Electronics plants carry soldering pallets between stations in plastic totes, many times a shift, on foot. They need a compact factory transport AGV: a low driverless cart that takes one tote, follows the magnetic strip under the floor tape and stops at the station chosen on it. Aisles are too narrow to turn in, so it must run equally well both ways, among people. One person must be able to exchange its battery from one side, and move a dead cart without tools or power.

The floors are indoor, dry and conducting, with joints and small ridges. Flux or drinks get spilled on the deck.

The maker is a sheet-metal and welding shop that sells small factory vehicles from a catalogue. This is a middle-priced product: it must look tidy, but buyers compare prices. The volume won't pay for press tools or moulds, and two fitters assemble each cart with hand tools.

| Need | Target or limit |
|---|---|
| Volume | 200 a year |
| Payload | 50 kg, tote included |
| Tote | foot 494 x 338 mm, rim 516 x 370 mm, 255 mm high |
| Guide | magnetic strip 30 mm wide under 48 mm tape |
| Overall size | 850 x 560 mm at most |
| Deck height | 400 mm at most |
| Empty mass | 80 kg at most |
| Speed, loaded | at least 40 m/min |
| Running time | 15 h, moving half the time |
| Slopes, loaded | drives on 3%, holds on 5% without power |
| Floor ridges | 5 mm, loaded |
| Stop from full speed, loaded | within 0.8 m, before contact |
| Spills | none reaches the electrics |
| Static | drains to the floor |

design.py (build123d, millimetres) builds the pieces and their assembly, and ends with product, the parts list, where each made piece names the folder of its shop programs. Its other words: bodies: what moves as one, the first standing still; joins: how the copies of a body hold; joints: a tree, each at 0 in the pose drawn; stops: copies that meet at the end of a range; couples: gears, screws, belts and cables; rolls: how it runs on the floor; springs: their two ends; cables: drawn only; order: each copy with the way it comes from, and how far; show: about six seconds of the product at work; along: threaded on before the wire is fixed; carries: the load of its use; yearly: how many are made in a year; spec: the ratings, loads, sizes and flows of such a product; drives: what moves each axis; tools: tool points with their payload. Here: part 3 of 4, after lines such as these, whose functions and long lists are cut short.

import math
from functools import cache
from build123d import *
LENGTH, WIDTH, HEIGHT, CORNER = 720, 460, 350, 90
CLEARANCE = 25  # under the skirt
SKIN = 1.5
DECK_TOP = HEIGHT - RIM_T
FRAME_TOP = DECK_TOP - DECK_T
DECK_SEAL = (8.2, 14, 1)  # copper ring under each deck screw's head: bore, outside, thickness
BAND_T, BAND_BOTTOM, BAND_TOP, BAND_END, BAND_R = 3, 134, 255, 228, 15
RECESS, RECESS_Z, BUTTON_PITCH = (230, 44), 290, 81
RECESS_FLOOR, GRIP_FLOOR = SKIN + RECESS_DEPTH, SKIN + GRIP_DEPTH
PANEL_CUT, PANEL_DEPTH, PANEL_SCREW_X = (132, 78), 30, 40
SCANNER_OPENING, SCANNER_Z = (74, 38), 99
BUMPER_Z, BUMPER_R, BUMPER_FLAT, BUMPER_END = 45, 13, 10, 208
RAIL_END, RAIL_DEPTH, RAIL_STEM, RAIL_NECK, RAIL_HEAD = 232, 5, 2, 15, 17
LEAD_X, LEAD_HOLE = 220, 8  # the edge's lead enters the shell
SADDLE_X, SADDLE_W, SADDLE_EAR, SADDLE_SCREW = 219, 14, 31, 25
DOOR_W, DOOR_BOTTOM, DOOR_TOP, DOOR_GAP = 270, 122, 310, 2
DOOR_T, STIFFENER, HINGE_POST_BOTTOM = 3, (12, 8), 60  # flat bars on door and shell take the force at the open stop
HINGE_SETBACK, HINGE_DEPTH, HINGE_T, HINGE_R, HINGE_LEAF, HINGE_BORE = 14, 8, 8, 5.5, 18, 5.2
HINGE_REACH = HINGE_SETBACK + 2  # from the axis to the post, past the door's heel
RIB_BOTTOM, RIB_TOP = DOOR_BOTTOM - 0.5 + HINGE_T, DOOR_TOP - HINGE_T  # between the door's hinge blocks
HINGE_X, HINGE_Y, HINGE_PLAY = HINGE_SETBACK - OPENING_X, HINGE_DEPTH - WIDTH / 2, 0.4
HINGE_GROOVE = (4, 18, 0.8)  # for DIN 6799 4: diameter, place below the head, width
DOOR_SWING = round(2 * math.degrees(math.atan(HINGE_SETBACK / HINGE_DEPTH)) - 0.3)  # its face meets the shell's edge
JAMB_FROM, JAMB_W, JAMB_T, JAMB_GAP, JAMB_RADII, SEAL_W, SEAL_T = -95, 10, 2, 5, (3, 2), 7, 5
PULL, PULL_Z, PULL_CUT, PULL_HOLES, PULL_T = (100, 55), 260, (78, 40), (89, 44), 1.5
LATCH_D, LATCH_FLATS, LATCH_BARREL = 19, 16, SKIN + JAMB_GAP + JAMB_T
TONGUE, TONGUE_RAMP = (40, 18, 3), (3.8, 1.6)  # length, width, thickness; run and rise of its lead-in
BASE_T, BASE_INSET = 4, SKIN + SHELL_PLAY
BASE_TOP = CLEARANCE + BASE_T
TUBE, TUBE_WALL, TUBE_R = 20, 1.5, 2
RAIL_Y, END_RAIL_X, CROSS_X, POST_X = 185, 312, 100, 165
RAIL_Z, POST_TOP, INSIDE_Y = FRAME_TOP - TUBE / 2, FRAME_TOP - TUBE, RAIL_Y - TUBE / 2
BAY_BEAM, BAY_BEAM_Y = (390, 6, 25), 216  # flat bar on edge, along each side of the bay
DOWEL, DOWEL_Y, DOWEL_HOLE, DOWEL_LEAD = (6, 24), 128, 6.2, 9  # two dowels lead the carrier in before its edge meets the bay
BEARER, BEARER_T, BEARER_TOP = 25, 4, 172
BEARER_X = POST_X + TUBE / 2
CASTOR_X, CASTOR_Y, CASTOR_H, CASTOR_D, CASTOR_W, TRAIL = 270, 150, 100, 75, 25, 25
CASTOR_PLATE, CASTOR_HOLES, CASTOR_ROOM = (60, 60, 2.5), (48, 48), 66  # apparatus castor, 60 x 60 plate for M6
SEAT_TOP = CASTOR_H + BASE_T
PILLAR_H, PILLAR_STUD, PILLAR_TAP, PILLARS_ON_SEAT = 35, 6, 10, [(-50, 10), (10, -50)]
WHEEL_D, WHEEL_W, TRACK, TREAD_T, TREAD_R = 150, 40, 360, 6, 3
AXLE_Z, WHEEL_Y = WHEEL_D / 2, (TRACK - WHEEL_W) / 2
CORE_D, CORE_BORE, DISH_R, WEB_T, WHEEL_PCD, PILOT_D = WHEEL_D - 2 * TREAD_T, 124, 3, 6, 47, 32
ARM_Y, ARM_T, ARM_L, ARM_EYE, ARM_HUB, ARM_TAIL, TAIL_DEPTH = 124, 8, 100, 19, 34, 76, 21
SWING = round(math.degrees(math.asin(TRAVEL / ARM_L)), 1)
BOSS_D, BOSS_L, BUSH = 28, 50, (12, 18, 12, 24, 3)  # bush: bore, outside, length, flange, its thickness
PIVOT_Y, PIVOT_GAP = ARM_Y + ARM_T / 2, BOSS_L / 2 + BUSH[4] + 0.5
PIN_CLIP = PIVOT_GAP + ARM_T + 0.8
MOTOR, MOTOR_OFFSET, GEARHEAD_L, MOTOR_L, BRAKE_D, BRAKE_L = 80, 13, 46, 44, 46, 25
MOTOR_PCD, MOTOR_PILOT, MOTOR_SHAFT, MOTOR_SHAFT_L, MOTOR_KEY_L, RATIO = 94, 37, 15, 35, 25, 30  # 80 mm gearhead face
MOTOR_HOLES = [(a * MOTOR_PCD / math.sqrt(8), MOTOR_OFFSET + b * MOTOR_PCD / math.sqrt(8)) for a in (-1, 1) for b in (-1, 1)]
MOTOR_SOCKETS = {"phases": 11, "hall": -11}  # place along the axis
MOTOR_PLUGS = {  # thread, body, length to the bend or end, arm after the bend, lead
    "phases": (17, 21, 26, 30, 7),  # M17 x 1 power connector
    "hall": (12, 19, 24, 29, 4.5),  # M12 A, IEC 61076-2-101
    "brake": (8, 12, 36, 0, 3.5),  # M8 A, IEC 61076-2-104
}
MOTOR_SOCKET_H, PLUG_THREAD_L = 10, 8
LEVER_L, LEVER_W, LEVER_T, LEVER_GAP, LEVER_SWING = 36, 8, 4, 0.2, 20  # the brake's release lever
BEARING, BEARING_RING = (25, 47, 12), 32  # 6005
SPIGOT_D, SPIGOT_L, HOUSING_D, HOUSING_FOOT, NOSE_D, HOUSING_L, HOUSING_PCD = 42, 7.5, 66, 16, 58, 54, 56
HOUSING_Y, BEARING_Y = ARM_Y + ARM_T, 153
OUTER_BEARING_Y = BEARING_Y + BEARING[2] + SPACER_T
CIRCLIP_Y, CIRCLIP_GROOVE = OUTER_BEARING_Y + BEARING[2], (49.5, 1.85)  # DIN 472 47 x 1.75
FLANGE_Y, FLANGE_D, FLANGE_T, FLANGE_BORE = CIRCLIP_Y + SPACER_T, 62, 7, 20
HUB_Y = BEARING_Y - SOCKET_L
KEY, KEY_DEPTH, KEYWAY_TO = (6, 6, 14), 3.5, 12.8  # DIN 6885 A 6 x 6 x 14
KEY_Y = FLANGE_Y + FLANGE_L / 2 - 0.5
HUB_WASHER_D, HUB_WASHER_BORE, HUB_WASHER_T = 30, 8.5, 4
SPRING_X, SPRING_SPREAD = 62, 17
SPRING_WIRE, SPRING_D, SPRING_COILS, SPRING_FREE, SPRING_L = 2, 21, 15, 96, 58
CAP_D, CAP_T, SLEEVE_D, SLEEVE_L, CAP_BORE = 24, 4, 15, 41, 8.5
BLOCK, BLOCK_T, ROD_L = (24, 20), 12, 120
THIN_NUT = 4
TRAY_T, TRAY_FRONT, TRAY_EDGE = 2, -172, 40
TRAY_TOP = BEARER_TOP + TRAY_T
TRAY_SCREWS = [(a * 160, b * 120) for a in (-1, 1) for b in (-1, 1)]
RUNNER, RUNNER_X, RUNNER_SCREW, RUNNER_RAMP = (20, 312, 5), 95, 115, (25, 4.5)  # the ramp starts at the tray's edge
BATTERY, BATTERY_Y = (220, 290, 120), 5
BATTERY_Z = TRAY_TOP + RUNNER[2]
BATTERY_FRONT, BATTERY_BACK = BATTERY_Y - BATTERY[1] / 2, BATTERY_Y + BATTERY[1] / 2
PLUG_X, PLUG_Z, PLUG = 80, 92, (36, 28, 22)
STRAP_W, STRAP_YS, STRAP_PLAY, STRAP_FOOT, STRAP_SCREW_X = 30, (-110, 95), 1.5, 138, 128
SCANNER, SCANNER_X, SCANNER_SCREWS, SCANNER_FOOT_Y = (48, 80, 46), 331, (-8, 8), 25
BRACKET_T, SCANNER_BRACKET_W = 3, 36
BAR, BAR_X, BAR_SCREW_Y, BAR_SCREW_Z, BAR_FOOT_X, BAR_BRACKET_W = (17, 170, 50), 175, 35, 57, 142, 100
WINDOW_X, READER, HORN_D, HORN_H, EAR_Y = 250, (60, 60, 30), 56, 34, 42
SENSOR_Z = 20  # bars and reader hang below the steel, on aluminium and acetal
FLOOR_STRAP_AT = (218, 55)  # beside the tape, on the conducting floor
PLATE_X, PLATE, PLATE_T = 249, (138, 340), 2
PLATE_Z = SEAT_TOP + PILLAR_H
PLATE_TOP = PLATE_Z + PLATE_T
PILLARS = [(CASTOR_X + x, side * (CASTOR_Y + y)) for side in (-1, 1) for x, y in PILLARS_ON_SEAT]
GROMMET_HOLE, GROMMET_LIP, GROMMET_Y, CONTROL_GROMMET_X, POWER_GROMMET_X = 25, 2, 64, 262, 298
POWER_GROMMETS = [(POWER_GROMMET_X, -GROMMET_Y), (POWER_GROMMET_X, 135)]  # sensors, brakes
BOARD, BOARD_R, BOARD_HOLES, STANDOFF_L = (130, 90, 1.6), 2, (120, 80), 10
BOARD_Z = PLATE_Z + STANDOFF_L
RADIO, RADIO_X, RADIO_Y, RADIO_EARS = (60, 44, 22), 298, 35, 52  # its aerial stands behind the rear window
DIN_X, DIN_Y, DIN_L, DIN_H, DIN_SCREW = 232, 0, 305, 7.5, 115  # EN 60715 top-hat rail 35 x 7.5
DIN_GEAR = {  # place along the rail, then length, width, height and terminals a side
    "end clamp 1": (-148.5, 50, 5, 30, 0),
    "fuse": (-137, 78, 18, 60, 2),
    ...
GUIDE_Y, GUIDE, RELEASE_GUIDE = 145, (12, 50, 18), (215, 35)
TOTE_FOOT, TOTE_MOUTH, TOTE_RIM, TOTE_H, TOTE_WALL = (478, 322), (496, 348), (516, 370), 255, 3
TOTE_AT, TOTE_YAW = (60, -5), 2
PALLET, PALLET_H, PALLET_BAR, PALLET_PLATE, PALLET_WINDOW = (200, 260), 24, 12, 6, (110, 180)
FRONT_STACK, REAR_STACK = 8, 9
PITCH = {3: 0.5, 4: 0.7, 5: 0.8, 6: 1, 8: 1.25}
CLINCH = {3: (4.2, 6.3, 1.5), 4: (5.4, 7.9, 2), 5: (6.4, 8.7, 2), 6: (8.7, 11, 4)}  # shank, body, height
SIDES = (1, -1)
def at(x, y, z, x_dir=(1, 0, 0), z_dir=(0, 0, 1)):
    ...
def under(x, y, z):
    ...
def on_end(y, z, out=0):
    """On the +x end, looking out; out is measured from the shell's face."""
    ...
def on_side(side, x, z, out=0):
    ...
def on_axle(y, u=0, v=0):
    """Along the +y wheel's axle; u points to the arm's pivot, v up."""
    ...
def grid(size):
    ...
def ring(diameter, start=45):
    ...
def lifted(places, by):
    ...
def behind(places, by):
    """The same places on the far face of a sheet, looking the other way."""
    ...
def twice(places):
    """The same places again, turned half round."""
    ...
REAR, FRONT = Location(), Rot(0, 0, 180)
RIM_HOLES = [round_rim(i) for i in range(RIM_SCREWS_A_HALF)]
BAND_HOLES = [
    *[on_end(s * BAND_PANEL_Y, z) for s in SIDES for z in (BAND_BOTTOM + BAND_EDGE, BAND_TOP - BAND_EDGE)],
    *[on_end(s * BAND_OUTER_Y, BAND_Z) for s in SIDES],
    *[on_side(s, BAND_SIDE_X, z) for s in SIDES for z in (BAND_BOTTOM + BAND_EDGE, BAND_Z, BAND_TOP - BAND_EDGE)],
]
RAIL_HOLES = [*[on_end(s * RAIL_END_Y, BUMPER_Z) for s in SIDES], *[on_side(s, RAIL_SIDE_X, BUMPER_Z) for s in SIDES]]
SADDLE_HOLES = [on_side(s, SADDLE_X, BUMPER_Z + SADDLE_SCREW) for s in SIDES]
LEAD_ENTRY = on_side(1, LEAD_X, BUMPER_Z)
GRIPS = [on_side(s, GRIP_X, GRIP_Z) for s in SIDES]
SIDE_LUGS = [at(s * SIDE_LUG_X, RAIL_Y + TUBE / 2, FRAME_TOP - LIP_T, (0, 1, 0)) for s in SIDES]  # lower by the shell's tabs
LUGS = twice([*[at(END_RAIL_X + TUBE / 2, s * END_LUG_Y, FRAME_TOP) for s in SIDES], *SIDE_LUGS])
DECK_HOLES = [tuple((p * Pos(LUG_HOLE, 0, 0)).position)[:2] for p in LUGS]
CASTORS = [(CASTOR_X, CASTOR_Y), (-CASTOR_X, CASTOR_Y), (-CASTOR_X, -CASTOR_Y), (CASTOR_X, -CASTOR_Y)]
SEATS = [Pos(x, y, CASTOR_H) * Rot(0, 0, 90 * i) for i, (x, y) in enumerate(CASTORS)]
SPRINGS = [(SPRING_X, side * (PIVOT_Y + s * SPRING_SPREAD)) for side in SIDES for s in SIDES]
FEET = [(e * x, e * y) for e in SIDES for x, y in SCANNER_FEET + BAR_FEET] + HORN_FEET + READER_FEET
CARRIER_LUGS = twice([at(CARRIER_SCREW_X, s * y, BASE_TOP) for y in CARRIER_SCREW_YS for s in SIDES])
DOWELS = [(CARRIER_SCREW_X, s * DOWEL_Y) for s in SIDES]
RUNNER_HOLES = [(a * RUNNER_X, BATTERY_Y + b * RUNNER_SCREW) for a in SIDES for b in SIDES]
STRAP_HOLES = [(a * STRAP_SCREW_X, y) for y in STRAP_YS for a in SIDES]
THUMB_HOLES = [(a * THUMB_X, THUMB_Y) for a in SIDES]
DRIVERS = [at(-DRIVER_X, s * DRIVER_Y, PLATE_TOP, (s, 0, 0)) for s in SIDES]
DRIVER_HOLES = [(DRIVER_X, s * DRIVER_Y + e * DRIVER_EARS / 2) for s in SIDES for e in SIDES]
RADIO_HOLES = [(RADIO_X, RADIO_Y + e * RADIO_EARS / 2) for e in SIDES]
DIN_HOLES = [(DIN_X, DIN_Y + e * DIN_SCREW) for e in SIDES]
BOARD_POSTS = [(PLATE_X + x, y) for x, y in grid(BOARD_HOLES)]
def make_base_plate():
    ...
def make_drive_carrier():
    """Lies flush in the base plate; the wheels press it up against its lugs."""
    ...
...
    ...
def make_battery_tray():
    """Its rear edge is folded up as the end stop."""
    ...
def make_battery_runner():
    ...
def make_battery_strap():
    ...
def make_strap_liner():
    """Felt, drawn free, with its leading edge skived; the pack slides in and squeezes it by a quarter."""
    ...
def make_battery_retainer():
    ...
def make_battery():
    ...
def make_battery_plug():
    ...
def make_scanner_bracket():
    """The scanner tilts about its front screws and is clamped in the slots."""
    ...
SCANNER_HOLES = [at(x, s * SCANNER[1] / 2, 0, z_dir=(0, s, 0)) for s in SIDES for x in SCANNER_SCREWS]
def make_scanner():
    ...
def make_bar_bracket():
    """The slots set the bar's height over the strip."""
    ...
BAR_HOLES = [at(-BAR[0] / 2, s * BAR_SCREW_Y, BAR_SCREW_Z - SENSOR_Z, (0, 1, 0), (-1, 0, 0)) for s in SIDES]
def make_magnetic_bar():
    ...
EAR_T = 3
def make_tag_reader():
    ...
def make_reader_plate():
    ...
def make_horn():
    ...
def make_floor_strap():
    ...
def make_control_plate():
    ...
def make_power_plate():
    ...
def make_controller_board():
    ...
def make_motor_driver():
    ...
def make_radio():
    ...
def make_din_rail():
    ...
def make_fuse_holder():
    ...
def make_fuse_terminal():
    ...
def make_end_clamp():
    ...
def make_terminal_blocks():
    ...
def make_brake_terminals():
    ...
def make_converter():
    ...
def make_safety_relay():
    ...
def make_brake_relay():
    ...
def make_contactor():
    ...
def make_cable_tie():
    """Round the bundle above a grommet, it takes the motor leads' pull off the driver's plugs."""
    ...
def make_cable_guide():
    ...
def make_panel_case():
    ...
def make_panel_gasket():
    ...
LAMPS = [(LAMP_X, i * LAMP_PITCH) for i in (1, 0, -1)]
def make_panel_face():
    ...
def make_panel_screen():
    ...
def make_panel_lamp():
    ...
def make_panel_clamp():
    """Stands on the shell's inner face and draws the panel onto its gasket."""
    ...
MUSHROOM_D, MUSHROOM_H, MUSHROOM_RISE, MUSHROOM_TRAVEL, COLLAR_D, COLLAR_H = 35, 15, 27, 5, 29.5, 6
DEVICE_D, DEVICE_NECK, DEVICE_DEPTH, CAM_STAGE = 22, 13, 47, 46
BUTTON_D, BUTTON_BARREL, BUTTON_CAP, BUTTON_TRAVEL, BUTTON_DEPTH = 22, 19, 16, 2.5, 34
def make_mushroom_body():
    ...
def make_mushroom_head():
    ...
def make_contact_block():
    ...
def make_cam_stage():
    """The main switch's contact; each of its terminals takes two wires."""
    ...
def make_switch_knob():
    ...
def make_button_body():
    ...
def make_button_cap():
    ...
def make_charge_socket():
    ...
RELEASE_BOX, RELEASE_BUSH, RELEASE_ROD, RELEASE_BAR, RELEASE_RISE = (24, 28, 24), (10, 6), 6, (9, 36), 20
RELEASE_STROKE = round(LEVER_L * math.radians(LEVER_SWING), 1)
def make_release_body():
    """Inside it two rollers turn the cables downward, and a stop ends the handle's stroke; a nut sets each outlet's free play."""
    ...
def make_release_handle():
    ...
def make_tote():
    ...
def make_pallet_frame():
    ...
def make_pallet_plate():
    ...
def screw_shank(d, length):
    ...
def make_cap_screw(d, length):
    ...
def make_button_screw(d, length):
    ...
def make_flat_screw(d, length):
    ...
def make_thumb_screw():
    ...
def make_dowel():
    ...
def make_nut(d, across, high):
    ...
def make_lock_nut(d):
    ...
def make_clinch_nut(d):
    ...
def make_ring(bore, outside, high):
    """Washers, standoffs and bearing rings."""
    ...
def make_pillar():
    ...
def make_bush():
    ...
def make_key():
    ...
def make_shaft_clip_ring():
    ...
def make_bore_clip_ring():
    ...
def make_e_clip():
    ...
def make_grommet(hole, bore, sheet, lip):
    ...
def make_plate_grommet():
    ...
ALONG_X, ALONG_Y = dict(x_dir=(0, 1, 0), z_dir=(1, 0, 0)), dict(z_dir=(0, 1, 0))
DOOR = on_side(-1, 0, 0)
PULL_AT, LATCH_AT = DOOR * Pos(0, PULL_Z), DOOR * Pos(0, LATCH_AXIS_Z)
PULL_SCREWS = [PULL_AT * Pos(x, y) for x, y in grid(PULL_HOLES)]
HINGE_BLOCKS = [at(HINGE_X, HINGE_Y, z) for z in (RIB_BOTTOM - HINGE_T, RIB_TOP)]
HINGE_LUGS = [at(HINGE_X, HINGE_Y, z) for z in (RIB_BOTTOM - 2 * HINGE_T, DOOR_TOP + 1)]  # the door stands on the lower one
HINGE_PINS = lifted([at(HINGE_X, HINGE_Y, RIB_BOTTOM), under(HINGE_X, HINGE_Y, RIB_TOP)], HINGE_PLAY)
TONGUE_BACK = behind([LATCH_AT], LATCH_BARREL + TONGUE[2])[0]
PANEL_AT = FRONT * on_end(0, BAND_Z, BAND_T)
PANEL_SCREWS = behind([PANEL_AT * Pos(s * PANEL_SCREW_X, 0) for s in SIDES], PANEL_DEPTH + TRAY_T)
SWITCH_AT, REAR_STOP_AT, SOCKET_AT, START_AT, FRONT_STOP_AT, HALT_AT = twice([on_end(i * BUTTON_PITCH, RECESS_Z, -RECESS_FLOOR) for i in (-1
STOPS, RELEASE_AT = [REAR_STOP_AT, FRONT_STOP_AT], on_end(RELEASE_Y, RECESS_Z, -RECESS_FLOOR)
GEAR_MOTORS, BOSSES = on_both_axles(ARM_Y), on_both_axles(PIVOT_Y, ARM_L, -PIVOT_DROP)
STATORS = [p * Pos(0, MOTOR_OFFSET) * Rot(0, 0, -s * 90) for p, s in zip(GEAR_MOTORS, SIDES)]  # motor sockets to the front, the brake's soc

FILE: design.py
PLUGS = {name: [p * mouth * Rot(0, 0, 90 + s * 90 if name in MOTOR_SOCKETS else 0) for p, s in zip(STATORS, SIDES)] for name, mouth in MOUTHS.items()}
SHELVES = [at(SPRING_X, s * PIVOT_Y, AXLE_Z) for s in SIDES]
BUSHES, PIVOT_LUGS, PIN_CLIPS = ([b * f * Pos(0, 0, out) for b in BOSSES for f in (Location(), Rot(0, 180, 0))] for out in (BOSS_L / 2, PIVOT_GAP, PIN_CLIP + 0.05))
BEARINGS = twice([on_axle(BEARING_Y), on_axle(OUTER_BEARING_Y)])
HOUSING_SCREWS = behind(twice([on_axle(ARM_Y, u, v) for u, v in ring(HOUSING_PCD)]), 0)
MOTOR_SCREWS = twice([on_axle(HOUSING_Y, u, v) for u, v in MOTOR_HOLES])
WHEEL_SCREWS = twice([on_axle(WHEEL_Y + WHEEL_W, u, v) for u, v in ring(WHEEL_PCD)])
RODS = [at(x, y, 0) for x, y in SPRINGS]
CASTOR_BOLTS = [seat * Pos(x, y) for seat in SEATS for x, y in grid(CASTOR_HOLES)]
SCANNERS, BARS = twice([at(SCANNER_X, 0, SCANNER_Z)]), twice([at(BAR_X, 0, SENSOR_Z)])
SCANNER_SIDE_SCREWS = lifted([s * h for s in SCANNERS for h in SCANNER_HOLES], BRACKET_T)
BAR_SCREWS = lifted([b * h for b in BARS for h in BAR_HOLES], BRACKET_T)
FOOT_SCREWS = [at(x, y, BASE_TOP + BRACKET_T) for x, y in FEET]
READER_SCREWS = [at(-WINDOW_X, s * EAR_Y, BASE_TOP + BRACKET_T + EAR_T) for s in SIDES]
BAND_SCREWS, SADDLE_SCREWS = lifted(twice(BAND_HOLES), BAND_T), lifted(twice(SADDLE_HOLES), SKIN)
RAIL_SCREWS, RIM_SCREWS = lifted(twice(RAIL_HOLES), RAIL_DEPTH), twice(RIM_HOLES)
UNIT_HOLES = [*[FRONT * at(x, y, PLATE_TOP) for x, y in DRIVER_HOLES], *[at(x, y, PLATE_TOP) for x, y in RADIO_HOLES]]
GROMMETS = [at(x, y, PLATE_TOP) for x, y in [*POWER_GROMMETS, *[(-CONTROL_GROMMET_X, s * GROMMET_Y) for s in SIDES]]]
GUIDES = [*[at(x, y, POST_TOP) for x, y in grid((2 * CROSS_X, 2 * GUIDE_Y))], at(*RELEASE_GUIDE, PLATE_Z)]
TOTE = Pos(*TOTE_AT, DECK_TOP) * Rot(0, 0, TOTE_YAW)


def pallets():
    floor = DECK_TOP + TOTE_WALL
    front = [Pos(-58 + 3 * (i % 3), -10 + 6 * (i % 2), floor + i * PALLET_H) * Rot(0, 0, 2 + 3 * (i % 3 - 1)) for i in range(FRONT_STACK)]
    rear = [Pos(182 - 2 * (i % 3), -4 + 6 * (i % 2), floor + i * PALLET_H) * Rot(0, 0, 2 - 2 * (i % 3 - 1)) for i in range(REAR_STACK)]
    low, high = floor + FRONT_STACK * PALLET_H, floor + REAR_STACK * PALLET_H
    upper, reach = Pos(190, 14, high) * Rot(0, 0, 6), 150
    lean = math.degrees(math.atan((high - low) / reach))
    leaning = upper * Pos(-PALLET[0] / 2 - reach, -15, PALLET_H - high + low) * Rot(0, -lean, 0) * Pos(PALLET[0] / 2, 0, 0)
    return [*front, Pos(-50, -16, low) * Rot(0, 0, 12), *rear, upper, leaning]


PALLETS = pallets()

if __name__ == "__main__":
    seat, long_post, short_post, side_rail, cross_rail = make_castor_seat(), make_long_post(), make_short_post(), make_side_rail(), make_cross_rail()
    bearer, deck_lug, shell_tab, pivot_lug, rod_block = make_tray_bearer(), make_deck_lug(), make_shell_tab(), make_pivot_lug(), make_rod_block()
    end_shell, lip, skirt, button_wall, grip_wall, grip_floor = make_end_shell(), make_shoulder_lip(), make_rim_skirt(), make_button_recess_wall(), make_grip_wall(), make_grip_floor()
    bumper_rail, edge, saddle, hinge_block, hinge_pin = make_bumper_rail(), make_safety_edge(), make_bumper_saddle(), make_hinge_block(), make_hinge_pin()
    shelf, boss, pin, bush, housing = make_spring_shelf(), make_pivot_boss(), make_pivot_pin(), make_bush(), make_bearing_housing()
    hub, spacer, flange, core, tread, key = make_hub_shaft(), make_bearing_spacer(), make_wheel_flange(), make_wheel_core(), make_wheel_tread(), make_key()
    gear_case, gear_output, stator, rotor, brake, disc = make_gearhead_case(), make_gearhead_output(), make_motor_stator(), make_motor_rotor(), make_brake_body(), make_brake_disc()
    spring, cap, pad, rod, lock_nut = make_spring(), make_spring_cap(), make_stop_pad(), screw_shank(8, ROD_L), make_lock_nut(8)
    pin_clip, bore_clip, e_clip = make_shaft_clip_ring(), make_bore_clip_ring(), make_e_clip()
    castor_plate, castor_fork, castor_wheel, pillar = make_castor_plate(), make_castor_fork(), make_castor_wheel(), make_pillar()
    runner, strap, thumb_screw, guide = make_battery_runner(), make_battery_strap(), make_thumb_screw(), make_cable_guide()
    scanner, scanner_bracket, bar, bar_bracket, driver, contactor = make_scanner(), make_scanner_bracket(), make_magnetic_bar(), make_bar_bracket(), make_motor_driver(), make_contactor()
    device_body, mushroom, contacts, button, button_cap, lamp = make_mushroom_body(), make_mushroom_head(), make_contact_block(), make_button_body(), make_button_cap(), make_panel_lamp()
    plate_grommet, lead_grommet, tie = make_plate_grommet(), make_grommet(LEAD_HOLE, 5, SKIN, 1.5), make_cable_tie()

    lip_tab, liner, pallet_frame, pallet_plate = make_lip_tab(), make_strap_liner(), make_pallet_frame(), make_pallet_plate()
    carrier_lug, bay_beam, hinge_lug, fuse_holder, end_clamp = make_carrier_lug(), make_bay_beam(), make_hinge_lug(), make_fuse_holder(), make_end_clamp()
    dowel_lug, dowel, shim, fuse_terminal = make_dowel_lug(), make_dowel(), make_shell_shim(), make_fuse_terminal()
    brake_lever, phase_plug, hall_plug, brake_plug = make_brake_lever(), make_phase_plug(), make_hall_plug(), make_brake_plug()

    assembly = Compound(children=[
        # Frame
        at(0, 0, CLEARANCE) * make_base_plate(),  # Base plate-1
        *[p * seat for p in SEATS],  # Castor seat
        *[at(x, y, BASE_TOP) * long_post for x, y in grid((2 * POST_X, 2 * RAIL_Y))],  # Long post
        *[at(x, math.copysign(RAIL_Y, y), SEAT_TOP) * short_post for x, y in CASTORS],  # Short post
        *[at(-END_RAIL_X - TUBE / 2, s * RAIL_Y, RAIL_Z, **ALONG_X) * side_rail for s in SIDES],  # Side rail
        *[at(x, -INSIDE_Y, RAIL_Z, **ALONG_Y) * cross_rail for x in (END_RAIL_X, -END_RAIL_X, CROSS_X, -CROSS_X)],  # Cross rail
        *[p * bearer for p in twice([at(BEARER_X, 0, BEARER_TOP, (-1, 0, 0), (0, -1, 0))])],  # Tray bearer
        *[p * deck_lug for p in LUGS],  # Deck lug
        *[p * shell_tab for p in lifted(twice(RAIL_HOLES), -BASE_INSET)],  # Shell tab
        *[p * carrier_lug for p in CARRIER_LUGS],  # Carrier lug
        *[at(x, y, BASE_TOP) * dowel_lug for x, y in DOWELS],  # Dowel lug
        *[at(0, s * BAY_BEAM_Y, BASE_TOP + BAY_BEAM[2] / 2, (0, 0, 1), (1, 0, 0)) * bay_beam for s in SIDES],  # Bay beam
        # Drive carrier
        at(0, 0, CLEARANCE) * make_drive_carrier(),  # Drive carrier-1
        *[p * make_button_screw(6, 12) for p in behind(CARRIER_LUGS, BASE_T)],  # Carrier screw
        *[at(x, y, CLEARANCE) * dowel for x, y in DOWELS],  # Carrier dowel
        *[p * pivot_lug for p in PIVOT_LUGS],  # Pivot lug
        *[p * rod_block for p in lifted(RODS, BASE_TOP)],  # Rod block
        # Castors
        *[p * castor_plate for p in SEATS],  # Castor plate
        *[at(x, y, CASTOR_H) * castor_fork for x, y in CASTORS],  # Castor fork
        *[at(x, y, CASTOR_H) * castor_wheel for x, y in CASTORS],  # Castor wheel
        *[p * make_cap_screw(6, 12) for p in behind(CASTOR_BOLTS, CASTOR_PLATE[2])],  # Castor screw
        *[p * make_clinch_nut(6) for p in lifted(CASTOR_BOLTS, BASE_T)],  # Castor nut
        # Drive units: the right one first
        GEAR_MOTORS[0] * make_right_swing_arm(),  # Right swing arm-1
        GEAR_MOTORS[1] * make_left_swing_arm(),  # Left swing arm-1
        *[p * boss for p in BOSSES],  # Pivot boss
        *[p * shelf for p in SHELVES],  # Spring shelf
        *[p * bush for p in BUSHES],  # Pivot bush
        *[p * pin for p in BOSSES],  # Pivot pin
        *[p * pin_clip for p in PIN_CLIPS],  # Pin circlip
        *[p * housing for p in twice([on_axle(HOUSING_Y)])],  # Bearing housing
        *[p * make_flat_screw(5, 16) for p in HOUSING_SCREWS],  # Housing screw
        *[p * make_ring(BEARING_RING + 0.5, *BEARING[1:]) for p in BEARINGS],  # Bearing outer ring
        *[p * make_ring(BEARING[0], BEARING_RING, BEARING[2]) for p in BEARINGS],  # Bearing inner ring
        *[p * spacer for p in lifted(BEARINGS, BEARING[2])],  # Bearing spacer
        *[p * bore_clip for p in twice([on_axle(CIRCLIP_Y + 0.05)])],  # Bearing circlip
        *[p * hub for p in twice([on_axle(HUB_Y)])],  # Hub shaft
        *[p * key for p in twice([on_axle(KEY_Y) * at(FLANGE_BORE / 2 - KEY_DEPTH, 0, 0, (0, 0, 1), (1, 0, 0))])],  # Hub key
        *[p * flange for p in twice([on_axle(FLANGE_Y)])],  # Wheel flange
        *[p * make_hub_washer() for p in twice([on_axle(WHEEL_Y + WHEEL_W)])],  # Hub washer
        *[p * make_button_screw(8, 16) for p in twice([on_axle(WHEEL_Y + WHEEL_W + HUB_WASHER_T)])],  # Hub screw
        *[p * core for p in twice([on_axle(WHEEL_Y)])],  # Wheel core
        *[p * tread for p in twice([on_axle(WHEEL_Y)])],  # Wheel tread
        *[p * make_cap_screw(6, 12) for p in WHEEL_SCREWS],  # Wheel screw
        *[p * gear_case for p in GEAR_MOTORS],  # Gearhead case
        *[p * gear_output for p in GEAR_MOTORS],  # Gearhead output
        *[p * stator for p in STATORS],  # Motor stator
        *[p * rotor for p in GEAR_MOTORS],  # Motor rotor
        *[p * brake for p in STATORS],  # Brake body
        *[p * disc for p in GEAR_MOTORS],  # Brake disc
        *[p * brake_lever for p in STATORS],  # Brake lever
        *[p * phase_plug for p in PLUGS["phases"]],  # Phase plug
        *[p * hall_plug for p in PLUGS["hall"]],  # Hall plug
        *[p * brake_plug for p in PLUGS["brake"]],  # Brake plug
        *[p * make_cap_screw(6, 20) for p in MOTOR_SCREWS],  # Motor screw
        # Suspension
        *[p * rod for p in lifted(RODS, BASE_TOP + 1 + ROD_L)],  # Spring rod
        *[p * make_nut(8, 13, THIN_NUT) for p in lifted(RODS, BASE_TOP + BLOCK_T)],  # Rod nut
        *[p * pad for p in lifted(RODS, BASE_TOP + BLOCK_T + THIN_NUT)],  # Stop pad
        *[p * spring for p in lifted(RODS, AXLE_Z)],  # Spring
        *[p * cap for p in lifted(RODS, AXLE_Z + SPRING_L)],  # Spring cap
        *[p * lock_nut for p in lifted(RODS, AXLE_Z + SPRING_L + CAP_T)],  # Preload nut
        # Sensors
        *[p * scanner_bracket for p in twice([at(SCANNER_X, 0, BASE_TOP)])],  # Scanner bracket
        *[p * scanner for p in SCANNERS],  # Obstacle scanner
        *[p * make_cap_screw(4, 10) for p in SCANNER_SIDE_SCREWS],  # Scanner screw
        *[p * bar_bracket for p in twice([at(0, 0, BASE_TOP)])],  # Bar bracket
        *[p * bar for p in BARS],  # Magnetic bar
        *[p * make_cap_screw(4, 10) for p in BAR_SCREWS],  # Bar screw
        at(-WINDOW_X, 0, BASE_TOP) * make_reader_plate(),  # Reader plate-1
        at(-WINDOW_X, 0, BASE_TOP + BRACKET_T) * make_tag_reader(),  # Tag reader-1
        *[p * make_cap_screw(4, 12) for p in READER_SCREWS],  # Reader screw
        *[p * make_lock_nut(4) for p in behind(READER_SCREWS, EAR_T + BRACKET_T)],  # Reader nut
        at(WINDOW_X, 0, BASE_TOP) * make_horn(),  # Horn-1
        *[p * make_cap_screw(4, 8) for p in FOOT_SCREWS],  # Foot screw
        at(*FLOOR_STRAP_AT, CLEARANCE) * make_floor_strap(),  # Floor strap-1
        under(*FLOOR_STRAP_AT, CLEARANCE - 2) * make_button_screw(4, 8),  # Floor strap screw-1
        # Battery bay
        at(0, 0, TRAY_TOP) * make_battery_tray(),  # Battery tray-1
        *[under(x, y, BEARER_TOP) * make_clinch_nut(4) for x, y in RUNNER_HOLES + STRAP_HOLES],  # Tray nut
        *[under(x, y, BEARER_TOP) * make_clinch_nut(5) for x, y in THUMB_HOLES],  # Retainer nut
        *[at(s * RUNNER_X, BATTERY_Y, BATTERY_Z) * runner for s in SIDES],  # Battery runner
        *[at(x, y, BATTERY_Z - 0.3) * make_flat_screw(4, 10) for x, y in RUNNER_HOLES],  # Runner screw
        *[at(0, y, TRAY_TOP) * strap for y in STRAP_YS],  # Battery strap
        *[at(0, y, TRAY_TOP) * liner for y in STRAP_YS],  # Strap liner
        *[at(x, y, TRAY_TOP + TRAY_T) * make_cap_screw(4, 8) for x, y in STRAP_HOLES],  # Strap screw
        *[at(x, y, TRAY_TOP) * make_button_screw(4, 8) for x, y in TRAY_SCREWS],  # Tray screw
        at(0, BATTERY_Y, BATTERY_Z) * make_battery(),  # Battery-1
        at(PLUG_X, BATTERY_FRONT, BATTERY_Z + PLUG_Z) * make_battery_plug(),  # Battery plug-1
        at(0, 0, TRAY_TOP) * make_battery_retainer(),  # Battery retainer-1
        *[at(x, y, TRAY_TOP + TRAY_T) * thumb_screw for x, y in THUMB_HOLES],  # Thumb screw
        # Electrical plates
        *[p * pillar for p in twice([at(x, y, SEAT_TOP) for x, y in PILLARS])],  # Pillar
        *[p * make_button_screw(4, 8) for p in twice([at(x, y, PLATE_TOP) for x, y in PILLARS])],  # Plate screw
        at(0, 0, PLATE_Z) * make_power_plate(),  # Power plate-1
        FRONT * at(0, 0, PLATE_Z) * make_control_plate(),  # Control plate-1
        *[p * plate_grommet for p in GROMMETS],  # Plate grommet
        *[p * tie for p in lifted(GROMMETS[2:], GROMMET_LIP)],  # Cable tie
        *[under(x, y, PLATE_Z) * make_clinch_nut(4) for x, y in DIN_HOLES],  # Mounting rail nut
        at(DIN_X, DIN_Y, PLATE_TOP) * make_din_rail(),  # Mounting rail-1
        *[at(x, y, PLATE_TOP + 1) * make_button_screw(4, 6) for x, y in DIN_HOLES],  # Mounting rail screw
        *[at(DIN_X, DIN_GEAR[f"end clamp {i}"][0], PLATE_TOP) * end_clamp for i in (1, 2)],  # End clamp
        at(DIN_X, DIN_GEAR["fuse"][0], PLATE_TOP) * fuse_holder,  # Main fuse-1
        at(DIN_X, DIN_GEAR["charge fuse"][0], PLATE_TOP) * fuse_holder,  # Charge fuse-1
        at(DIN_X, DIN_GEAR["logic fuse"][0], PLATE_TOP) * fuse_terminal,  # Logic fuse-1
        at(DIN_X, DIN_GEAR["brake fuse"][0], PLATE_TOP) * fuse_terminal,  # Brake fuse-1
        at(DIN_X, DIN_GEAR["brake relay"][0], PLATE_TOP) * make_brake_relay(),  # Brake relay-1
        at(DIN_X, DIN_GEAR["brake terminals"][0], PLATE_TOP) * make_brake_terminals(),  # Brake terminals-1
        at(DIN_X, DIN_GEAR["terminals"][0], PLATE_TOP) * make_terminal_blocks(),  # Terminal blocks-1
        at(DIN_X, DIN_GEAR["converter"][0], PLATE_TOP) * make_converter(),  # Converter-1
        at(DIN_X, DIN_GEAR["relay"][0], PLATE_TOP) * make_safety_relay(),  # Safety relay-1
        *[at(DIN_X, DIN_GEAR[f"contactor {i}"][0], PLATE_TOP) * contactor for i in (1, 2)],  # Contactor
        *[FRONT * at(x, y, PLATE_Z) * make_ring(3, CLINCH[3][0], STANDOFF_L) for x, y in BOARD_POSTS],  # Board standoff
        at(-PLATE_X, 0, BOARD_Z) * make_controller_board(),  # Controller board-1
        *[FRONT * at(x, y, BOARD_Z + BOARD[2]) * make_cap_screw(3, 8) for x, y in BOARD_POSTS],  # Board screw
        *[p * make_clinch_nut(3) for p in behind(UNIT_HOLES, PLATE_T)],  # Unit nut
        *[p * driver for p in DRIVERS],  # Motor driver
        at(RADIO_X, RADIO_Y, PLATE_TOP, (0, -1, 0)) * make_radio(),  # Radio-1
        *[p * make_cap_screw(3, 8) for p in lifted(UNIT_HOLES, EAR_T)],  # Unit screw
        *[p * guide for p in GUIDES],  # Cable guide
        # Shell: the rear end first
        *[p * end_shell for p in (REAR, FRONT)],  # End shell
        on_side(1, 0, 0) * make_side_panel(),  # Side panel-1
        DOOR * make_door_sill(),  # Door sill-1
        DOOR * make_door_head(),  # Door head-1
        *[p * lip for p in (REAR, FRONT)],  # Shoulder lip
        *[p * lip_tab for p in twice(SIDE_LUGS)],  # Lip tab
        *[p * button_wall for p in twice([on_end(0, RECESS_Z, -SKIN)])],  # Button recess wall
        REAR_STOP_AT * make_rear_button_plate(),  # Rear button plate-1
        FRONT_STOP_AT * make_front_button_plate(),  # Front button plate-1
        *[p * grip_wall for p in lifted(twice(GRIPS), -SKIN)],  # Grip wall
        *[p * grip_floor for p in lifted(twice(GRIPS), -GRIP_FLOOR)],  # Grip floor
        *[p * make_clinch_nut(4) for p in behind(twice(BAND_HOLES + SADDLE_HOLES), SKIN)],  # Shell nut
        REAR * make_rear_band(),  # Rear band-1
        FRONT * make_front_band(),  # Front band-1
        *[p * make_button_screw(4, 8) for p in BAND_SCREWS],  # Band screw
        # Door
        DOOR * Pos(0, 0, -SKIN - JAMB_GAP) * make_jamb_spacer(),  # Jamb spacer-1
        DOOR * Pos(0, 0, -LATCH_BARREL) * make_door_jamb(),  # Door jamb-1
        DOOR * Pos(0, 0, -SKIN - JAMB_GAP) * make_door_seal(),  # Door seal-1
        DOOR * make_door(),  # Door-1
        at(HINGE_X + HINGE_LEAF - STIFFENER[0] / 2, DOOR_T + (STIFFENER[1] - WIDTH) / 2, RIB_BOTTOM) * make_door_rib(),  # Door rib-1
        at(HINGE_X - HINGE_REACH - STIFFENER[0] / 2, SKIN + (STIFFENER[1] - WIDTH) / 2, HINGE_POST_BOTTOM) * make_hinge_post(),  # Hinge post-1
        *[p * hinge_block for p in HINGE_BLOCKS],  # Hinge block
        *[p * hinge_lug for p in HINGE_LUGS],  # Hinge lug
        *[p * hinge_pin for p in HINGE_PINS],  # Hinge pin
        *[p * Rot(0, 0, 90) * e_clip for p in lifted(HINGE_PINS, -HINGE_GROOVE[1] - 0.75)],  # Hinge clip
        PULL_AT * make_door_pull(),  # Door pull-1
        *[p * make_clinch_nut(3) for p in behind(PULL_SCREWS, DOOR_T)],  # Pull nut
        *[p * make_button_screw(3, 8) for p in lifted(PULL_SCREWS, PULL_T)],  # Pull screw
        LATCH_AT * make_latch_body(),  # Latch body-1
        LATCH_AT * make_latch_plug(),  # Latch plug-1
        LATCH_AT * make_latch_tongue(),  # Latch tongue-1
        behind([LATCH_AT], DOOR_T)[0] * make_nut(LATCH_D, 22, 3),  # Latch nut-1
        TONGUE_BACK * make_ring(4.3, 12, 1),  # Tongue washer-1
        TONGUE_BACK * Pos(0, 0, 1) * make_button_screw(4, 8),  # Tongue screw-1
        # Panel and buttons
        PANEL_AT * make_panel_case(),  # Touch panel case-1
        PANEL_AT * make_panel_gasket(),  # Touch panel gasket-1
        PANEL_AT * make_panel_face(),  # Touch panel face-1
        PANEL_AT * make_panel_screen(),  # Touch panel screen-1
        *[PANEL_AT * Pos(x, y) * lamp for x, y in LAMPS],  # Touch panel lamp
        PANEL_AT * make_panel_clamp(),  # Panel clamp-1
        *[p * make_button_screw(4, 10) for p in PANEL_SCREWS],  # Panel screw
        *[p * device_body for p in STOPS],  # Emergency stop body
        *[p * mushroom for p in STOPS],  # Emergency stop head
        *[p * make_nut(DEVICE_D, 26, 6) for p in behind(STOPS, SKIN)],  # Emergency stop nut
        *[p * contacts for p in STOPS],  # Emergency stop contacts
        START_AT * button,  # Start button body-1
        START_AT * button_cap,  # Start button cap-1
        HALT_AT * button,  # Stop button body-1
        HALT_AT * button_cap,  # Stop button cap-1
        *[p * make_nut(BUTTON_BARREL, 22, 3) for p in behind([START_AT, HALT_AT], SKIN)],  # Button nut
        SWITCH_AT * device_body,  # Main switch body-1
        SWITCH_AT * make_switch_knob(),  # Main switch knob-1
        behind([SWITCH_AT], SKIN)[0] * make_nut(DEVICE_D, 26, 6),  # Main switch nut-1
        SWITCH_AT * make_cam_stage(),  # Main switch contacts-1
        SOCKET_AT * make_charge_socket(),  # Charge socket-1
        behind([SOCKET_AT], SKIN)[0] * make_nut(20, 23, 3),  # Socket nut-1
        RELEASE_AT * make_release_body(),  # Release body-1
        RELEASE_AT * make_nut(RELEASE_BUSH[0], 14, 3),  # Release nut-1
        RELEASE_AT * make_release_handle(),  # Release handle-1
        # Bumpers
        *[p * bumper_rail for p in (REAR, FRONT)],  # Bumper rail
        *[p * make_flat_screw(5, 16) for p in RAIL_SCREWS],  # Bumper rail screw
        *[p * shim for p in lifted(twice(RAIL_HOLES), -SKIN)],  # Shell shim
        *[p * lead_grommet for p in twice([LEAD_ENTRY])],  # Lead grommet
        *[p * edge for p in (REAR, FRONT)],  # Safety edge
        *[p * saddle for p in twice([on_side(s, SADDLE_X, BUMPER_Z) for s in SIDES])],  # Bumper saddle
        *[p * make_button_screw(4, 6) for p in SADDLE_SCREWS],  # Saddle screw
        # Deck
        at(0, 0, FRAME_TOP) * make_deck_plate(),  # Deck plate-1
        *[at(x, y, DECK_TOP) * make_ring(*DECK_SEAL) for x, y in DECK_HOLES],  # Deck seal
        *[at(x, y, DECK_TOP + DECK_SEAL[2]) * make_button_screw(8, 16) for x, y in DECK_HOLES],  # Deck screw
        at(0, 0, DECK_TOP) * make_deck_rim(),  # Deck rim-1
        *[p * skirt for p in (REAR, FRONT)],  # Rim skirt
        *[p * make_button_screw(4, 6) for p in RIM_SCREWS],  # Rim screw
        # Load
        TOTE * make_tote(),  # Tote-1
        *[p * pallet_plate for p in PALLETS],  # Pallet plate
        *[p * pallet_frame for p in PALLETS],  # Pallet frame
    ])


# ======== The product


def n(name, *numbers):
    """Names of copies."""
    return [f"{name}-{i}" for i in numbers]


def every(name, count, start=1):
    return n(name, *range(start, start + count))


def made(name, material, finish, **more):
    return name, {"folder": name.lower().replace(" ", "_"), "material": material, "finish": finish, **more}


def bought(name, sold_as, finish=None, grams=None, material=None, **more):
    given = {"finish": finish, "grams": grams, "material": material}
    return name, {"bought": sold_as, **{k: v for k, v in given.items() if v}, **more}


def thread(d, place, depth, male=False, pitch=None):
    return {"male": male, "d": d, "pitch": pitch or PITCH[d], "from": list(place.position), "to": list((place * Pos(0, 0, -depth)).position)}


def plug_thread(name, mouth=Location(), male=False):
    return thread(MOTOR_PLUGS[name][0], mouth, PLUG_THREAD_L, male, 1)


def way(place, sign=1):
    return [round(sign * v, 4) for v in place.z_axis.direction]


def put(copies, direction=(0, 0, 1), travel=30):
    return {"put": [copies] if isinstance(copies, str) else copies, "from": list(direction), "travel": travel}


def along_axes(copies, places, travel=30, sign=1):
    """Each copy goes in along its own axis; those that share a direction share a step."""
    steps = {}
    for copy, place in zip(copies, places):
        steps.setdefault(tuple(v + 0.0 for v in way(place, sign)), []).append(copy)
    return [put(names, direction, travel) for direction, names in steps.items()]


def group(name, steps):
    return {"group": name, "steps": steps}


def joined(how, firsts, seconds):
    """Pairs two lists of copies; the shorter is shared out evenly."""
    count = max(len(firsts), len(seconds))
    return [[firsts[i * len(firsts) // count], seconds[i * len(seconds) // count], how] for i in range(count)]


STEEL, SHEET, STAINLESS, ALUMINIUM = "mild steel S235", "steel DC01", "stainless steel 304", "aluminium 5052-H32"
GREY, WHITE, BLACK, ZINC = "dark grey paint", "#eeede2 paint", "black plastic", "zinc steel"
GEAR_MOTOR = "brushless gear motor 24 V 100 W 3000 rpm, 30:1 gearbox, Hall sensors, spring brake 0.16 N m 6 W with sprung release lever, keyed sockets"
WHEEL = "drive wheel 150 x 40, cast polyurethane 92 Shore A bonded on an aluminium core, bore 32, 150 kg"
CASTOR = "swivel castor, top plate 60 x 60 for M6, 75 x 25 polyurethane, 60 kg"
TOUCH_PANEL = "touch panel 4.3 inch, 24 V 3 W, RS-485"
MUSHROOM = "emergency stop button 22 mm, 35 mm head, twist release, 2 NC"
MAIN_SWITCH = "rotary cam switch for a 22 mm hole, 2 positions 0-1, 32 A at 24 V DC"
DOOR_LATCH = "quarter-turn panel latch 28 x 62, barrel 19, tongue 40"
PACK = "LiFePO4 battery pack 25.6 V 40 Ah with BMS protection, thermistor, RS-485 gauge and 50 A plug with signal pins"
SOCKET = "charge socket M20 x 1, 2 female contacts, 10 A, with a break contact that the plug opens"
START, HALT = (f"panel push button 19 mm, momentary, flush, 5 A, {kind}" for kind in ("2 NO, green", "red"))
RELEASE = "non-locking T-handle pull, panel bush M10 x 1, angled outlet, with two PTFE-lined Bowden cables made to length"
SOLDER_PALLET = "soldering pallet 260 x 200"

PIECES = dict([
    *[made(name, STEEL, GREY) for name in ("Base plate", "Castor seat", "Long post", "Short post", "Side rail", "Cross rail", "Tray bearer", "Deck lug", "Shell tab", "Carrier lug", "Dowel lug", "Bay beam")],
    *[made(name, STEEL, GREY) for name in ("Drive carrier", "Pivot lug", "Rod block", "Right swing arm", "Left swing arm", "Pivot boss", "Spring shelf")],
    *[made(name, SHEET, WHITE) for name in ("End shell", "Side panel", "Door sill", "Door head", "Rear button plate", "Front button plate", "Grip floor", "Door jamb", "Door")],
    *[made(name, STEEL, WHITE) for name in ("Shoulder lip", "Lip tab", "Button recess wall", "Grip wall", "Jamb spacer", "Hinge block", "Hinge lug", "Hinge post", "Door rib")],
    *[made(name, STAINLESS, "stainless steel") for name in ("Deck plate", "Deck rim", "Rim skirt")],
    *[made(name, SHEET, ZINC) for name in ("Battery tray", "Battery strap", "Battery retainer", "Panel clamp", "Shell shim")],
    *[made(name, ALUMINIUM, "aluminium") for name in ("Scanner bracket", "Bar bracket", "Power plate", "Control plate")],
    *[made(name, "acrylic", "#0c0c0e plastic") for name in ("Front band", "Rear band")],
    *[made(name, "steel C45", "blackened steel") for name in ("Pivot pin", "Hub shaft", "Wheel flange", "Bearing spacer")],
    made("Bearing housing", "aluminium 6061-T6", "aluminium"),
    made("Bumper saddle", SHEET, "white paint"),
    made("Bumper rail", "aluminium 6063-T6", "aluminium"),
    made("Spring", "spring steel", "blackened steel"),
    made("Spring cap", "free-cutting steel 11SMnPb30", ZINC),
    made("Hinge pin", "stainless steel 303", "stainless steel"),
    made("Stop pad", "rubber NR", "black rubber"),
    made("Door seal", "foam", "black foam"),
    *[made(name, "acetal (POM)", "white plastic") for name in ("Battery runner", "Reader plate")],
    made("Controller board", "FR4", "green plastic"),
    made("Hub washer", "steel C45", "blackened steel"),
    bought("Gearhead case", GEAR_MOTOR, "aluminium", 800, "aluminium", threads=[thread(6, Pos(x, y), 15) for x, y in MOTOR_HOLES]),
    bought("Gearhead output", GEAR_MOTOR, "bright steel", 120, "steel"),
    bought("Motor stator", GEAR_MOTOR, "black paint", 950, "aluminium", threads=[plug_thread(name, MOUTHS[name], True) for name in MOTOR_SOCKETS]),
    bought("Motor rotor", GEAR_MOTOR, "bright steel", 270, "steel"),
    bought("Brake body", GEAR_MOTOR, ZINC, 210, "steel", threads=[plug_thread("brake", MOUTHS["brake"], True)]),
    bought("Brake lever", GEAR_MOTOR, ZINC, 22, "steel"),
    bought("Brake disc", GEAR_MOTOR, "black linings", 15, "steel"),
    bought("Phase plug", "keyed circular power plug M17 x 1, 3 sockets, angled, 20 A", "nickel", 45, "zinc", threads=[plug_thread("phases")]),
    bought("Hall plug", "keyed circular cable plug M12 A, 5 sockets, angled, shielded, 4 A", BLACK, 25, "PA6", threads=[plug_thread("hall")]),
    bought("Brake plug", "keyed circular cable plug M8 A, 3 sockets, straight, 3 A", BLACK, 8, "PA6", threads=[plug_thread("brake")]),
    bought("Wheel core", WHEEL, "aluminium", 490, "aluminium"),
    bought("Wheel tread", WHEEL, "#c8641e plastic", 125, "polyurethane"),
    bought("Castor plate", CASTOR, ZINC, 120, ZINC),
    bought("Castor fork", CASTOR, ZINC, 194, ZINC),
    bought("Castor wheel", CASTOR, "grey plastic", 87, "polyurethane"),
    bought("Bearing outer ring", "BEARING 6005"),
    bought("Bearing inner ring", "BEARING 6005"),
    bought("Pivot bush", "flanged sintered bush 12 x 18 x 12, flange 24 x 3", "bronze, brass-coloured", 15, "sintered bronze SINT-A50, oil-soaked"),
    bought("Pin circlip", "shaft circlip DIN 471 12 x 1, groove 11.5 x 1.1", "blackened spring steel", 0.496, "spring steel", flexible=True),
    bought("Bearing circlip", "bore circlip DIN 472 47 x 1.75, groove 49.5 x 1.85", "blackened spring steel", 6.5, "spring steel", flexible=True),

    bought("Hub key", "parallel key DIN6885 A 6 x 6 x 14, steel C45", "bright steel", 3.6, "steel C45"),
    bought("Tongue washer", "large or penny washer ISO7093 M4, 12 x 1, zinc steel", ZINC, 0.8, ZINC),
    bought("Obstacle scanner", "infrared obstacle scanner 24 V 3 W, two zones to 3 m in field sets that two inputs select, the near zone on two self-tested outputs, 80 ms", "#050506 plastic", 260, "PC", threads=[thread(4, p, 9) for p in SCANNER_HOLES]),
    bought("Magnetic bar", "magnetic guide sensor, 16 points, 24 V 1 W, RS-485", "black anodised aluminium", 220, "aluminium", threads=[thread(4, p, 9) for p in BAR_HOLES]),
    bought("Tag reader", "RFID tag reader 24 V 2 W, RS-485", BLACK, 130, "ABS"),
    bought("Horn", "electronic horn 24 V 2 W", BLACK, 80, "ABS"),
    bought("Floor strap", "antistatic floor strap 20 x 2", "black rubber", 4, "rubber"),
    bought("Strap liner", "self-adhesive felt tape 25 x 2", "black felt", 6, "felt"),
    bought("Battery", PACK, "#20304c paint", 10900, "steel"),
    bought("Battery plug", PACK, "red plastic", 50, "PC"),
    bought("Motor driver", "brushless motor driver 24 V, 8 A, 15 A peak, RS-485 with 100 ms time-out, isolated quick-stop input, ready and Hall pulse outputs, with its five plugs", "black anodised aluminium", 200, "aluminium"),
    bought("Radio", "Wi-Fi serial radio with aerial, 24 V 2 W", "grey paint", 110, "aluminium"),
    bought("Mounting rail", f"top-hat rail EN 60715 35 x 7.5, {DIN_L} long", ZINC, 104, ZINC),
    bought("End clamp", "snap-on end clamp for 35 mm rail, 5 wide", "grey plastic", 5, "PA6"),
    bought("Main fuse", "rail fuse holder 10 x 38 with 30 A fuse", "white plastic", 65, "PA6"),
    bought("Charge fuse", "rail fuse holder 10 x 38 with 10 A fuse", "white plastic", 65, "PA6"),
    bought("Logic fuse", "rail fuse terminal 5 x 20 with 3.15 A fuse", BLACK, 20, "PA6"),
    bought("Brake fuse", "rail fuse terminal 5 x 20 with 2 A fuse", BLACK, 20, "PA6"),
    bought("Brake relay", "force-guided interface relay for rail, 1 NO 6 A and 1 NC, coil 24 V 0.4 W with diode", "grey plastic", 60, "PA6"),
    bought("Brake terminals", "rail terminal blocks 2.5 mm2, 24 A, four, the middle two bridged, with a varistor", "grey plastic", 35, "PA6"),
    bought("Terminal blocks", "rail terminal blocks 6 mm2, 41 A, two bridged pairs", "grey plastic", 70, "PA6"),
    bought("Converter", "isolated DC-DC converter 24 V to 24 V, 30 W, for rail", "grey plastic", 130, "PC"),
    bought("Safety relay", "configurable two-channel safety relay 24 V 3 W for rail, 24 positive-logic inputs (four count pulses), 4 safe and 4 signal outputs", "yellow plastic", 250, "PA6"),
    bought("Contactor", "three-pole contactor 32 A DC, low-consumption coil 24 V 3 W, with mirror contact", "dark grey plastic", 254, "PA6"),
    bought("Cable guide", "self-adhesive cable guide 50 x 18", BLACK, 4, "PA6"),
    bought("Cable tie", "cable tie 3.6 x 140, nylon, 180 N", BLACK, 0.5, "PA6", flexible=True),
    bought("Plate grommet", "split rubber grommet for a 25 mm hole, 25 x 19, 2 mm panel", "black rubber", 3, "rubber", flexible=True),
    bought("Lead grommet", "rubber grommet for an 8 mm hole, 8 x 5, 1.5 mm panel", "black rubber", 0.4, "rubber", flexible=True),
    bought("Safety edge", "pressure-sensitive safety edge 26 x 23, made to length", "#151518 rubber", 260, "rubber EPDM"),
    bought("Door pull", "recessed folding pull 100 x 55", "stainless steel", 85, STAINLESS),
    bought("Latch body", DOOR_LATCH, "chrome", 38, "zinc", threads=[thread(LATCH_D, Location(), LATCH_BARREL - 0.2, True, 1)]),
    bought("Latch plug", DOOR_LATCH, "chrome", 10, "zinc", threads=[thread(4, under(0, 0, -LATCH_BARREL - TONGUE[2] + 0.2), 7.8)]),
    bought("Latch tongue", DOOR_LATCH, ZINC, 10, ZINC),
    bought("Latch nut", DOOR_LATCH, ZINC, 3, ZINC, threads=[thread(LATCH_D, Pos(0, 0, 3), 3, pitch=1)]),
    bought("Touch panel case", TOUCH_PANEL, "#c8c9cb plastic", 260, "ABS", threads=[thread(4, under(s * PANEL_SCREW_X, 0, -PANEL_DEPTH), 9) for s in SIDES]),
    bought("Touch panel gasket", TOUCH_PANEL, "black foam", 1, "foam"),
    bought("Touch panel face", TOUCH_PANEL, "#3a4446 plastic", 10, "PC"),
    bought("Touch panel screen", TOUCH_PANEL, "#6cc8f8 plastic", 12, "glass"),
    bought("Touch panel lamp", TOUCH_PANEL, "#c8d85a plastic", 0.1, "PC"),
    bought("Emergency stop body", MUSHROOM, BLACK, 14, "PA6", threads=[thread(DEVICE_D, Location(), DEVICE_NECK, True, 1.5)]),
    bought("Emergency stop head", MUSHROOM, "#d8281e plastic", 12, "PA6"),
    bought("Emergency stop nut", MUSHROOM, "grey plastic", 3, "PA6", threads=[thread(DEVICE_D, Pos(0, 0, 6), 6, pitch=1.5)]),
    bought("Emergency stop contacts", MUSHROOM, "grey plastic", 28, "PA6"),
    bought("Main switch body", MAIN_SWITCH, "yellow plastic", 14, "PA6", threads=[thread(DEVICE_D, Location(), DEVICE_NECK, True, 1.5)]),
    bought("Main switch knob", MAIN_SWITCH, BLACK, 6, "PA6"),
    bought("Main switch nut", MAIN_SWITCH, "grey plastic", 3, "PA6", threads=[thread(DEVICE_D, Pos(0, 0, 6), 6, pitch=1.5)]),
    bought("Main switch contacts", MAIN_SWITCH, "grey plastic", 95, "PA6"),
    bought("Start button body", START, "#2fa866 paint", 14, "aluminium", threads=[thread(BUTTON_BARREL, Location(), 16, True, 1)]),
    bought("Start button cap", START, "#2fa866 plastic", 1, "PC"),
    bought("Stop button body", HALT, "#f0606a paint", 14, "aluminium", threads=[thread(BUTTON_BARREL, Location(), 16, True, 1)]),
    bought("Stop button cap", HALT, "#f0606a plastic", 1, "PC"),
    bought("Button nut", "panel nut M19 x 1", "nickel", 4, "brass", threads=[thread(BUTTON_BARREL, Pos(0, 0, 3), 3, pitch=1)]),
    bought("Charge socket", SOCKET, BLACK, 18, "PA6", threads=[thread(20, Location(), 14, True, 1)]),
    bought("Socket nut", SOCKET, "nickel", 3, "brass", threads=[thread(20, Pos(0, 0, 3), 3, pitch=1)]),
    bought("Release body", RELEASE, BLACK, 30, "PA6", threads=[thread(RELEASE_BUSH[0], Pos(0, 0, RELEASE_BUSH[1]), RELEASE_BUSH[1], True, 1)]),
    bought("Release nut", RELEASE, "nickel", 2, "brass", threads=[thread(RELEASE_BUSH[0], Pos(0, 0, 3), 3, pitch=1)]),
    bought("Release handle", RELEASE, "stainless steel", 25, "stainless steel 303"),
    bought("Pillar", "male-female hexagon standoff M4 x 35 + 6, 7 across flats, steel", ZINC, 11, ZINC, threads=[thread(4, Location(), PILLAR_STUD, True), thread(4, Pos(0, 0, PILLAR_H), PILLAR_TAP)]),
    bought("Thumb screw", "knurled thumb screw M5 x 10, with collar, head 20 x 11.5", "stainless steel", 15, "stainless steel 303", threads=[thread(5, Location(), 10, True)]),
    bought("Tote", "ribbed stacking tote 516 x 370 x 255", "#2238d8 plastic", 1900, "PP", prop=True),
    bought("Pallet plate", SOLDER_PALLET, "#2c2f2a plastic", 290, "phenolic laminate", prop=True),
    bought("Pallet frame", SOLDER_PALLET, "#b0582a plastic", 230, "phenolic laminate", prop=True),
    bought("Rim screw", "ISO7380 M4x6", "blackened steel"),
    bought("Deck seal", "soft copper sealing ring 8 x 14 x 1", "copper, brass-coloured", 0.9, "copper"),
    bought("Deck screw", "ISO7380 M8x16", "blackened steel"),
    bought("Band screw", "ISO7380 M4x8", "stainless steel"),
    bought("Pull screw", "ISO7380 M3x8", "blackened steel"),
    *[bought(name, sold_as) for sold_as, names in {
        "ISO4762 M3x8": ["Board screw", "Unit screw"],
        "ISO4762 M4x8": ["Foot screw", "Strap screw"],
        "ISO4762 M4x10": ["Scanner screw", "Bar screw"],
        "ISO4762 M4x12": ["Reader screw"],
        "ISO4762 M6x12": ["Wheel screw", "Castor screw"],
        "ISO4762 M6x20": ["Motor screw"],
        "ISO7380 M4x6": ["Mounting rail screw", "Saddle screw"],
        "ISO7380 M4x8": ["Floor strap screw", "Tray screw", "Plate screw", "Tongue screw"],
        "ISO7380 M4x10": ["Panel screw"],
        "ISO7380 M6x12": ["Carrier screw"],
        "ISO7380 M8x16": ["Hub screw"],
        "ISO10642 M4x10": ["Runner screw"],
        "ISO10642 M5x16": ["Housing screw", "Bumper rail screw"],
        f"ISO2338 {DOWEL[0]}x{DOWEL[1]}": ["Carrier dowel"],
        f"ROD M8x{ROD_L}": ["Spring rod"],
        "ISO4035 M8": ["Rod nut"],
        "ISO10511 M4": ["Reader nut"],
        "ISO7040 M8": ["Preload nut"],
        "CLINCH M3": ["Unit nut", "Pull nut"],
        "CLINCH M4": ["Tray nut", "Mounting rail nut", "Shell nut"],
        "CLINCH M5": ["Retainer nut"],
        "CLINCH M6": ["Castor nut"],
        f"STANDOFF M3x{STANDOFF_L}": ["Board standoff"],
        "DIN6799 4": ["Hinge clip"],
    }.items() for name in names],
])

# ---- Bodies and joints
HANDS = {"right": (1, 1), "left": (2, -1)}  # copy number and side
ARMS = ["Right swing arm-1", "Left swing arm-1"]
CORNERS = ["rear right", "front right", "front left", "rear left"]
FORWARD_ROLL = [0, -1, 0]
BODIES, JOINTS, STOP_LIST, SPRING_LIST, COUPLES, DRIVES = {"frame": ["Base plate-1"]}, [], [], [], [], []


def of_unit(i, *names_and_counts):
    """The copies that belong to drive unit i."""
    return [copy for name, count in names_and_counts for copy in every(name, count, (i - 1) * count + 1)]


def joint(name, kind, on, point, axis, copies, **more):
    BODIES[name] = copies
    JOINTS.append({"name": name, "type": kind, "on": on, "moves": name, "at": list(point), "axis": list(axis), **more})


for hand, (i, side) in HANDS.items():
    arm_name, wheel_name, rotor_name = f"{hand} arm", f"{hand} wheel", f"{hand} rotor"
    joint(arm_name, "hinge", "frame", BOSSES[i - 1].position, (0, -1, 0), range=[-SWING, SWING], copies=[ARMS[i - 1]] + of_unit(
        i, ("Pivot boss", 1), ("Spring shelf", 1), ("Pivot bush", 2), ("Bearing housing", 1), ("Housing screw", 4), ("Bearing outer ring", 2),
        ("Bearing circlip", 1), ("Gearhead case", 1), ("Motor stator", 1), ("Brake body", 1), ("Motor screw", 4), ("Phase plug", 1), ("Hall plug", 1), ("Brake plug", 1)))
    joint(wheel_name, "hinge", arm_name, (0, side * TRACK / 2, AXLE_Z), FORWARD_ROLL, of_unit(
        i, ("Wheel core", 1), ("Wheel tread", 1), ("Wheel screw", 4), ("Wheel flange", 1), ("Hub shaft", 1), ("Hub key", 1), ("Hub washer", 1), ("Hub screw", 1),
        ("Bearing inner ring", 2), ("Bearing spacer", 2), ("Gearhead output", 1)))
    joint(rotor_name, "hinge", arm_name, (0, side * (ARM_Y + ROTOR_Z + MOTOR_L / 2), AXLE_Z + MOTOR_OFFSET), FORWARD_ROLL, of_unit(i, ("Motor rotor", 1), ("Brake disc", 1)))
    COUPLES.append({"follows": rotor_name, "drive": wheel_name, "ratio": RATIO, "between": [f"Motor rotor-{i}", f"Gearhead output-{i}"], "unit": True})
    # 0.32 N m x 30 x 0.85 at 3000 rpm, and twice that for a moment
    DRIVES.append({"joint": wheel_name, "by": [f"Motor stator-{i}", f"Motor rotor-{i}"], "rated": 8.1, "peak": 16, "speed": 3000 * 6 / RATIO, "brake": True})
    STOP_LIST += [{"joint": arm_name, "at": SWING, "between": [f"Spring shelf-{i}", f"Spring cap-{2 * i}"]}, {"joint": arm_name, "at": -SWING, "between": [f"Spring shelf-{i}", f"Stop pad-{2 * i}"]}]
    for copy, (x, y) in zip(of_unit(i, ("Spring", 2)), SPRINGS[2 * i - 2:]):
        SPRING_LIST.append({"copy": copy, "from": [arm_name, [x, y, AXLE_Z]], "to": ["frame", [x, y, AXLE_Z + SPRING_L]]})
for i, (corner, (x, y)) in enumerate(zip(CORNERS, CASTORS), 1):
    joint(f"{corner} swivel", "hinge", "frame", (x, y, CASTOR_H), (0, 0, 1), n("Castor fork", i))
    joint(f"{corner} castor", "hinge", f"{corner} swivel", (x + TRAIL, y, CASTOR_D / 2), FORWARD_ROLL, n("Castor wheel", i))
joint("door", "hinge", "frame", (HINGE_X, HINGE_Y, DOOR_BOTTOM), (0, 0, -1), range=[0, DOOR_SWING], after={"latch": 90}, holds_by="hand",
      copies=["Door-1", "Door rib-1", *n("Hinge block", 1, 2), "Door pull-1", *every("Pull nut", 4), *every("Pull screw", 4), "Latch body-1", "Latch nut-1"])
joint("latch", "hinge", "door", LATCH_AT.position, (0, -1, 0), ["Latch plug-1", "Latch tongue-1", "Tongue washer-1", "Tongue screw-1"], range=[0, 90], holds_by=["Latch plug-1", "Latch body-1"])
STOP_LIST += [{"joint": "door", "at": DOOR_SWING, "between": ["Door-1", "End shell-2"]}]
for name, place, copy, stroke in [("rear emergency stop", REAR_STOP_AT, "Emergency stop head-1", MUSHROOM_TRAVEL), ("front emergency stop", FRONT_STOP_AT, "Emergency stop head-2", MUSHROOM_TRAVEL),
                                  ("start button", START_AT, "Start button cap-1", BUTTON_TRAVEL), ("stop button", HALT_AT, "Stop button cap-1", BUTTON_TRAVEL)]:
    joint(name, "slide", "frame", place.position, way(place, -1), [copy], range=[0, stroke])
joint("main switch", "hinge", "frame", SWITCH_AT.position, way(SWITCH_AT), ["Main switch knob-1"], range=[0, 90], holds_by=["Main switch knob-1", "Main switch body-1"])
# The handle has no catch: let go, the levers' springs draw it in and both brakes close
joint("brake release", "slide", "frame", RELEASE_AT.position, way(RELEASE_AT), ["Release handle-1"], range=[0, RELEASE_STROKE])
for hand, (i, _) in HANDS.items():
    joint(f"{hand} brake lever", "hinge", f"{hand} arm", (STATORS[i - 1] * Pos(0, 0, LEVER_Z)).position, (0, -1, 0), n("Brake lever", i), range=[0, LEVER_SWING])
    COUPLES.append({"follows": f"{hand} brake lever", "drive": "brake release", "ratio": LEVER_SWING / RELEASE_STROKE, "cable": True})
